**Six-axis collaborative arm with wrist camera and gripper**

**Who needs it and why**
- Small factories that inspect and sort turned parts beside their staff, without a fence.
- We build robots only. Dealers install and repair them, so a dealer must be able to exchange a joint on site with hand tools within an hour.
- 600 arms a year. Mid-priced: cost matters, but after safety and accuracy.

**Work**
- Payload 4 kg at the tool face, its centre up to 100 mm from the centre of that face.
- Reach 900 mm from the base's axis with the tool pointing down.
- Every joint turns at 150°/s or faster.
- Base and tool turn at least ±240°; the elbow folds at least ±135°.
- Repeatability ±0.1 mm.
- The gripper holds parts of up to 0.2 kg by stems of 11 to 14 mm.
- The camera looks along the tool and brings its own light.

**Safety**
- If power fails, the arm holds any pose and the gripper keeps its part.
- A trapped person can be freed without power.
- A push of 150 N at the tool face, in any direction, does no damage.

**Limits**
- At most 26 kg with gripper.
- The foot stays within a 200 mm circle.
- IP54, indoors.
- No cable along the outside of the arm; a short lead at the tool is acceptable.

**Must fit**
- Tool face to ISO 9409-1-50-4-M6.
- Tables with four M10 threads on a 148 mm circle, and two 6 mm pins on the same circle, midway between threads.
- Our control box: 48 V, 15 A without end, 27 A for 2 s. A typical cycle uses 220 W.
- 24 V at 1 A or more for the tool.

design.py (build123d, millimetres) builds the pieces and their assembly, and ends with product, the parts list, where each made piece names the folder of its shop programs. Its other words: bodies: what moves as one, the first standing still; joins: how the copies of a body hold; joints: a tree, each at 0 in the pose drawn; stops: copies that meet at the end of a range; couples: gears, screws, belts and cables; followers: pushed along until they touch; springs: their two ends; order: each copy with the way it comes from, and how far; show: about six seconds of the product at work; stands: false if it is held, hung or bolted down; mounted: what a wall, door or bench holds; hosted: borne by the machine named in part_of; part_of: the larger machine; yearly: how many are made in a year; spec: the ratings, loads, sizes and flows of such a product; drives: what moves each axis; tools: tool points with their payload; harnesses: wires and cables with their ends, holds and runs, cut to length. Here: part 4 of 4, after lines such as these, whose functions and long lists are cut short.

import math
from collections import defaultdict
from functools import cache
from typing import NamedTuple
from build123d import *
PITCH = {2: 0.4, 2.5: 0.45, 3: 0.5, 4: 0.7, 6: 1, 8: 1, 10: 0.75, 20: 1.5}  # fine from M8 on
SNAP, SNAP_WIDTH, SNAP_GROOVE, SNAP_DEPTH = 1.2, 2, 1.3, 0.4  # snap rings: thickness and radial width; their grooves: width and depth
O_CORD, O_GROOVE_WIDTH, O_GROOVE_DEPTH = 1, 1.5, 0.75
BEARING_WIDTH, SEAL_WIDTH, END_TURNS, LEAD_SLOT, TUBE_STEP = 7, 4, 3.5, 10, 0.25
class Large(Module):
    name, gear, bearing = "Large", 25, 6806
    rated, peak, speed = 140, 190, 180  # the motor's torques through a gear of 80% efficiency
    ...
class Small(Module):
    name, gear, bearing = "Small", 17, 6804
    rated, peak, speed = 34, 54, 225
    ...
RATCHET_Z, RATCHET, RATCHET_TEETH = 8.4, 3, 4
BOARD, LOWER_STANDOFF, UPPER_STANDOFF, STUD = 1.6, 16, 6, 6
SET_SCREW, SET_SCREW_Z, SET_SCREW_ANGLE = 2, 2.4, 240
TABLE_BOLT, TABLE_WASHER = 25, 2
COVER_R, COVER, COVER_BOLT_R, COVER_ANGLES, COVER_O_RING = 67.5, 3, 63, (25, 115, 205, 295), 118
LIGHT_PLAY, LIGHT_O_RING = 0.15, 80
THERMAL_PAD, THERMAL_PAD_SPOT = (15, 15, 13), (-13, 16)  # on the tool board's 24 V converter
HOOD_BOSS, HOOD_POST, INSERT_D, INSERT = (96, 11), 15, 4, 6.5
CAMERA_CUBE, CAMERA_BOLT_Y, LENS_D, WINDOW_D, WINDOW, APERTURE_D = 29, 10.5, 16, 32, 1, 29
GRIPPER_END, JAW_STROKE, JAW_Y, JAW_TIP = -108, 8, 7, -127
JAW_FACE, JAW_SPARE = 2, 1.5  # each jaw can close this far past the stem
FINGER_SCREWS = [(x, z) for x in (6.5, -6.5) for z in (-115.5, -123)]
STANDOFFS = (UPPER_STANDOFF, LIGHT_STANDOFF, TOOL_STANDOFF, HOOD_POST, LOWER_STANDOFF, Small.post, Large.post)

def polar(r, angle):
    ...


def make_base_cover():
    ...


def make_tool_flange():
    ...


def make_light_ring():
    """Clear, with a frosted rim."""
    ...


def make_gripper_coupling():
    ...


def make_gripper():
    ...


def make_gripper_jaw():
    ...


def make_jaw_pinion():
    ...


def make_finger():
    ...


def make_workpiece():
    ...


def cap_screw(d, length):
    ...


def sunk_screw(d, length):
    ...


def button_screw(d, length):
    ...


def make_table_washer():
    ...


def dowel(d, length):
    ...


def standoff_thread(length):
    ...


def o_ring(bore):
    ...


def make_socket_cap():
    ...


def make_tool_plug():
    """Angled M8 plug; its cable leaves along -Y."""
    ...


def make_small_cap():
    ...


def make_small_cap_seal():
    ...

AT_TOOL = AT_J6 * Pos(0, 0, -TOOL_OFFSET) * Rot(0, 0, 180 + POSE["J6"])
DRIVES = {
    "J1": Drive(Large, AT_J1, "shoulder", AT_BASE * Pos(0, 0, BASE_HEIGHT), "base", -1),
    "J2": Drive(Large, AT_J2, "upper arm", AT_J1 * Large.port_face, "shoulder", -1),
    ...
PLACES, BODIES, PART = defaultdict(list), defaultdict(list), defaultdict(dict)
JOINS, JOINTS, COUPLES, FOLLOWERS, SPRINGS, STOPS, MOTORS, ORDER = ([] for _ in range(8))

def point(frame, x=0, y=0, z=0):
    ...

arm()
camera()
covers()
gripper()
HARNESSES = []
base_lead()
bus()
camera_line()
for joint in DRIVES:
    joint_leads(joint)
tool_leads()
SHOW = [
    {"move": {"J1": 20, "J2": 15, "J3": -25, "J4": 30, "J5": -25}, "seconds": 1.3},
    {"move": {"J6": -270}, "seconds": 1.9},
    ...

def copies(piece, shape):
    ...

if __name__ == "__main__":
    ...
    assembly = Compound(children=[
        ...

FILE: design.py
        *copies("Small cap seal", make_small_cap_seal()),  # Small cap seal
        *copies("Small cap", make_small_cap()),  # Small cap
        *copies("O-ring 80", o_ring(80)),  # O-ring 80
        *copies("Light ring", make_light_ring()),  # Light ring
        *copies("Tool flange", make_tool_flange()),  # Tool flange
        *copies("Cap screw M4x16", cap_screw(4, 16)),  # Cap screw M4x16
        *copies("O-ring 118", o_ring(118)),  # O-ring 118
        *copies("Base cover", make_base_cover()),  # Base cover
        *copies("Table washer", make_table_washer()),  # Table washer
        *copies("Table bolt", cap_screw(10, TABLE_BOLT)),  # Table bolt
        *copies("Gripper coupling", make_gripper_coupling()),  # Gripper coupling
        *copies("Dowel 6x12", dowel(6, 12)),  # Dowel 6x12
        *copies("Gripper", make_gripper()),  # Gripper
        *copies("Front jaw", make_gripper_jaw()),  # Front jaw
        *copies("Rear jaw", make_gripper_jaw()),  # Rear jaw
        *copies("Jaw pinion", make_jaw_pinion()),  # Jaw pinion
        *copies("Sunk screw M6x16", sunk_screw(6, 16)),  # Sunk screw M6x16
        *copies("Cap screw M4x12", cap_screw(4, 12)),  # Cap screw M4x12
        *copies("Finger", make_finger()),  # Finger
        *copies("Button screw M3x10", button_screw(3, 10)),  # Button screw M3x10
        *copies("Tool plug", make_tool_plug()),  # Tool plug
        *copies("Socket cap", make_socket_cap()),  # Socket cap
        *copies("Workpiece", make_workpiece()),  # Workpiece
    ])

GREY, SILVER, CAP_GREY = "#6f7178 paint", "#c4c9d0 paint", "#65676d plastic"


def made(name, material, finish, **more):
    return {name: {"folder": name.lower().replace(" ", "_"), "material": material, "finish": finish, **more}}


def bought(name, what, material, finish, grams, **more):
    return {name: {"bought": what, "material": material, "finish": finish, "grams": grams, **more}}


def thread(d, start, end, male=False):
    return {"male": male, "d": d, "pitch": PITCH[d], "from": list(start), "to": list(end)}


def module_pieces(j, motor, grams):
    """The pieces of one size of joint; grams are those of its bought units."""
    n, steel = j.name, "bearing steel 100Cr6"
    reducer = (f"strain wave reducer SHG-{j.gear}-100-2SO, hat type, simple unit with its own crossed roller bearing: flange {2 * j.reducer_r} with holes on {2 * j.reducer_bolt_r}, "
               f"circular spline {2 * j.spline_rim_r:g} with holes on {2 * j.output_bolt_r:g}, cam bored {2 * j.journal_r}")
    ball = f"sealed ball bearing {j.bearing} {2 * j.journal_r} x {2 * j.bearing_r} x {BEARING_WIDTH}, clearance C3"
    tracks = f"{j.pole_pairs} and {j.pole_pairs - 1} pole pairs, master poles {j.pole} wide"
    tapped = [thread(j.thread, (*polar(j.output_bolt_r, a), j.flange_back + j.spline), (*polar(j.output_bolt_r, a), j.race_back - 1)) for a in j.output_angles]
    set_thread = lambda r: [thread(SET_SCREW, (r + SET_SCREW, 0, SET_SCREW_Z), (r, 0, SET_SCREW_Z))]
    return {
        **made(f"{n} housing", "aluminium A356", GREY, inside="aluminium"),
        **made(f"{n} cap", "PC-ABS V0", CAP_GREY),
        **made(f"{n} cap seal", "silicone", "#c9cdd6 plastic"),
        **made(f"{n} port ring", "aluminium 6061-T6", "chrome"),
        **made(f"{n} link ring", "aluminium 6061-T6", GREY),
        **made(f"{n} seam band", "rubber NBR", "#6b6d74 plastic"),
        **made(f"{n} output flange", "aluminium 7075-T6", "aluminium"),
        **made(f"{n} centre tube", "aluminium 6061-T6", "aluminium"),
        **made(f"{n} motor shaft", "steel C45", "steel"),
        **made(f"{n} adapter plate", "aluminium 6061-T6", "aluminium"),
        **made(f"{n} ratchet", "steel C45", "blackened steel"),
        **made(f"{n} friction disc", "wear steel 450 HB", "blackened steel"),
        **made(f"{n} friction lining", "phenolic laminate", "#6b4a2b plastic"),
        **made(f"{n} preload plate", "structural steel S355", "zinc steel"),
        **made(f"{n} ring plate", "wear steel 450 HB", "blackened steel"),
        **made(f"{n} brake lever", "steel DC01", "zinc steel"),
        **made(f"{n} encoder board", "FR4", "green"),
        **made(f"{n} drive board", "FR4", "green"),
        **made(f"{n} cable guide", "acetal (POM)", "white plastic"),
        **bought(f"{n} flexspline", reducer, "alloy steel 42CrMo4", "steel", grams["flexspline"]),
        **bought(f"{n} circular spline", reducer, "ductile iron", "steel", grams["spline"]),
        **bought(f"{n} wave generator", reducer, steel, "steel", grams["cam"]),
        **bought(f"{n} output bearing outer ring", reducer, steel, "steel", grams["outer race"]),
        **bought(f"{n} output bearing inner ring", reducer, steel, "steel", grams["inner race"], threads=tapped),
        **bought(f"{n} bearing inner ring", ball, steel, "steel", 0.4 * grams["ball bearing"]),
        **bought(f"{n} bearing outer ring", ball, steel, "steel", 0.6 * grams["ball bearing"]),
        **bought(f"{n} stator", motor, "electrical steel M270-35A", "copper", grams["stator"]),
        **bought(f"{n} rotor", motor, "mild steel S235", "blackened steel", grams["rotor"]),
        **bought(f"{n} lip seal", f"radial shaft seal G {2 * j.journal_r} x {2 * j.seal_r:g} x {SEAL_WIDTH}", "rubber NBR", "black rubber", 3),
        **bought(f"{n} disc spring", f"disc spring {2 * j.disc_r - 1:g} x {2 * j.disc_spring[0]} x {j.disc_spring[1]}", "spring steel", "blackened steel", grams["disc spring"], flexible=True),
        **bought(f"{n} wave washer", f"wave washer for a bearing of {2 * j.bearing_r} mm", "spring steel", "blackened steel", 1.2, flexible=True),
        **bought(f"{n} tolerance ring", f"tolerance ring for a shaft of {2 * j.tail_r} mm, {RATCHET} wide, slipping at {j.ratchet_slip} N m", "spring steel", "steel", 0.5, flexible=True),
        **{f"{kind} snap ring {2 * r}": {"bought": f"thin-section snap ring for a {kind.lower()} of {2 * r} mm, {SNAP} thick", "material": "spring steel", "finish": "blackened steel",
                                         "grams": round(0.115 * r, 1)} for kind, r in (("Shaft", j.journal_r), ("Shaft", j.tail_r), ("Bore", j.bearing_r))},
        **bought(f"{n} motor encoder ring", f"axial magnetic nonius ring {2 * j.encoder_r:g} x {2 * j.tail_r:g}, {tracks}", "stainless steel 430", "blackened steel", grams["encoder"],
                 threads=set_thread(j.tail_r)),
        **bought(f"{n} output encoder ring", f"axial magnetic nonius ring {2 * j.encoder_r:g} x {2 * (j.tube_r - TUBE_STEP):g}, {tracks}", "stainless steel 430", "blackened steel", grams["encoder"],
                 threads=set_thread(j.tube_r - TUBE_STEP)),
    }


SOLENOID_NAME = "push solenoid 24 V 4 W, conical 10 mm plunger, 4 mm stroke, 12 N held within 0.5 mm of home, 6 N pulsed at full stroke"
GRIPPER_NAME = "electric parallel gripper with servo motor, power-off brake, rack and pinion, 24 V 0.8 A, 80 N"
SOCKET_THREAD = [thread(8, (0, 0, 0), (0, 0, -9), male=True)]
JAW_THREADS = [thread(3, (x, JAW_Y, z), (x, JAW_FACE, z)) for x, z in FINGER_SCREWS]
O_RINGS = (Large.front_o_ring, Large.rear_o_ring, Small.front_o_ring, Small.rear_o_ring, LIGHT_O_RING, COVER_O_RING)
TABLE_BOLTS = [name for name in BODIES["base"] if name.startswith("Table bolt")]

product = {
    "name": "Six-axis collaborative arm with wrist camera, 900 mm",
    "yearly": 600,
    "pieces": {
        **module_pieces(Large, "frameless servo motor 88 x 28, 48 V 560 W, 1.75 N m rated, 2.4 N m peak, 3100 rpm",
                        {"flexspline": 100, "spline": 160, "cam": 130, "outer race": 630, "inner race": 350, "ball bearing": 26, "stator": 640, "rotor": 220, "disc spring": 6.4, "encoder": 18}),
        **module_pieces(Small, "frameless servo motor 60 x 18, 48 V 180 W, 0.45 N m rated, 0.7 N m peak, 3800 rpm",
                        {"flexspline": 45, "spline": 65, "cam": 42, "outer race": 280, "inner race": 170, "ball bearing": 18, "stator": 200, "rotor": 45, "disc spring": 1.1, "encoder": 8}),
        **made("Base", "aluminium A356", SILVER),
        **made("Base cover", "aluminium 5052-H32", "aluminium"),
        **made("Upper arm", "aluminium A356", GREY),
        **made("Elbow", "aluminium A356", SILVER),
        **made("Elbow link ring", "aluminium 6061-T6", GREY),
        **made("Elbow seam band", "rubber NBR", "#6b6d74 plastic"),
        **made("Forearm", "aluminium A356", GREY),
        **made("End body", "aluminium 6061-T6", SILVER),
        **made("Tool flange", "aluminium 6061-T6", "aluminium"),
        **made("Light ring", "PC", "#dfe6ee plastic"),
        **made("Tool board", "FR4", "green"),
        **made("Camera bracket", "aluminium 6061-T6", SILVER),
        **made("Camera hood", "PC-ABS", SILVER),
        **made("Camera nose", "PC-ABS", SILVER),
        **made("Camera post", "aluminium 6061-T6", "aluminium"),
        **made("Nose spigot", "aluminium 5052-H32", "aluminium"),

        **made("Camera gasket", "foam", "#a9adb4 plastic"),
        **made("Camera window", "acrylic", "clear"),
        **made("Light board", "FR4", "white"),
        **made("Gripper coupling", "aluminium 6061-T6", "aluminium"),
        **made("Finger", "aluminium 6061-T6", "#202024 paint"),
        **made("Brake pin", "bolt steel 23MnB4", "steel"),
        **made("Guide pin", "bolt steel 23MnB4", "steel"),
        **made("Stop pin", "bolt steel 23MnB4", "steel"),
        **made("Brake spring", "spring steel", "steel"),
        **bought("Soft disc spring", f"disc spring {2 * Large.disc_r - 1:g} x {2 * Large.soft_spring[0]} x {Large.soft_spring[1]}", "spring steel", "blackened steel", 5.3, flexible=True),
        **bought("Solenoid", SOLENOID_NAME, "mild steel S235", "zinc steel", 36),
        **bought("Solenoid plunger", SOLENOID_NAME, "mild steel S235", "steel", 9),
        **bought("Board stacker", "board-to-board header and socket 2x5, 1.27 pitch, 6 mm mated", "PBT-GF30", "black plastic", 1),
        **bought("Camera", "colour camera 5 MP with autofocus lens and GMSL2 serialiser, fed 24 V 1.5 W over its coax, U.FL socket", "aluminium 6061-T6", "black paint", 85,
                 threads=[thread(3, (0, side * CAMERA_BOLT_Y, 0), (0, side * CAMERA_BOLT_Y, -5)) for side in (1, -1)]),
        **bought("Button", "sealed push button M10 x 0.75, 24 V 50 mA", "stainless steel 304", "chrome", 5, threads=[thread(10, (0, 0, 0), (0, 0, -9), male=True)]),
        **bought("Button nut", "panel nut M10 x 0.75", "brass C360", "nickel", 1, threads=[thread(10, (0, 0, 0), (0, 0, 2))]),
        **bought("Threaded insert", "heat-set insert M3", "brass C360", "brass", 0.3, threads=[thread(3, (0, 0, 0), (0, 0, INSERT))]),
        **bought("Neck seal", "self-adhesive closed-cell foam tape 5 x 2", "foam", "#a9adb4 plastic", 0.2),
        **bought("Thermal pad", "self-adhesive ultra-soft thermal gap pad {} x {} x {}, 3 W/mK".format(*THERMAL_PAD), "silicone", "#8fa3b8 plastic", 8),
        **bought("Grommet", "rubber grommet for a 7 mm hole in a 4 mm wall", "rubber EPDM", "black rubber", 0.3),
        **bought("Earth washer", "serrated lock washer DIN 6798 A 4.3", "spring steel", "zinc steel", 0.1),
        **bought("Tie mount", "screw-on cable tie mount", "PA6", "white plastic", 0.3),
        **bought("Digital socket", "M8 panel socket, 8 pins, with leads", "brass C360", "nickel", 5, threads=SOCKET_THREAD),
        **bought("Analogue socket", "M8 panel socket, 5 pins, with leads", "brass C360", "nickel", 5, threads=SOCKET_THREAD),
        **bought("Tool plug", "M8 angled plug, 8 pins, moulded on", "PA6", "black plastic", 6),
        **bought("Socket cap", "M8 dust cap", "PA6", "black plastic", 1),
        **bought("Gland", "cable gland M20 x 1.5 for 10 to 14 mm", "PA6", "black plastic", 12, threads=[thread(20, (0, 0, 0), (0, 0, -12), male=True)]),
        **bought("Gripper", GRIPPER_NAME, "aluminium 6061-T6", "#3c3a3e paint", 590),
        **bought("Front jaw", GRIPPER_NAME, "steel C45", "steel", 36, threads=JAW_THREADS),
        **bought("Rear jaw", GRIPPER_NAME, "steel C45", "steel", 36, threads=JAW_THREADS),
        **bought("Jaw pinion", GRIPPER_NAME, "steel C45", "steel", 2.5),
        **bought("Workpiece", "stemmed flange under inspection", "aluminium 6061-T6", "aluminium", 120, prop=True),
        **{f"Standoff {length}": {"bought": f"hexagon standoff M3 x {length}, male and female", "material": "aluminium 6061-T6", "finish": "aluminium", "grams": round(0.07 * length, 1),
                                  "threads": [thread(3, (0, 0, 0), (0, 0, -STUD), male=True), thread(3, (0, 0, length), (0, 0, length - standoff_thread(length)))]} for length in STANDOFFS},
        **{f"O-ring {bore}": {"bought": f"ORING {bore}x{O_CORD}", "material": "rubber NBR"} for bore in O_RINGS},
        **{name: {"bought": f"{standard} {name.split()[-1]}"} for name in PLACES
           for kind, standard in (("Cap screw", "ISO4762"), ("Sunk screw", "ISO10642"), ("Button screw", "ISO7380"), ("Set screw", "ISO4026"), ("Dowel", "ISO2338")) if name.startswith(kind)},
        "Button screw M3x10": {"bought": "ISO7380 M3x10", "finish": "zinc steel"},
        "Table washer": {"bought": "ISO7089 M10"},
        "Table bolt": {"bought": f"ISO4762 M10x{TABLE_BOLT}", "finish": "zinc steel", "hosted": True},
    },
    "bodies": dict(BODIES),
    "joins": JOINS,
    "joints": sorted(JOINTS, key=lambda joint: joint["name"] not in DRIVES),
    "stops": STOPS,
    "couples": COUPLES,
    "followers": FOLLOWERS,
    "springs": SPRINGS,
    "drives": sorted(MOTORS, key=lambda drive: drive["joint"] not in DRIVES),
    "tools": [{"on": "Tool flange-1", "at": point(AT_TOOL), "payload_kg": 4}],
    "harnesses": HARNESSES,
    "order": ORDER,
    "stands": False,
    "mounted": ["Base-1", *TABLE_BOLTS],
    "part_of": "inspection cell with a slotted table",
    "show": SHOW,
    "spec": {"grams": 22600 + 900, "volts": 48, "watts": 220, "ip": 54, "mates": [["Tool flange-1", "PCD 50"], ["Base-1", "PCD 148"]],  # the gripper's 900 g are an estimate
             "loads": [{"on": "Tool flange-1", "newtons": 150}, *({"joint": name, "newton_metres": drive.size.peak} for name, drive in DRIVES.items())]},
}
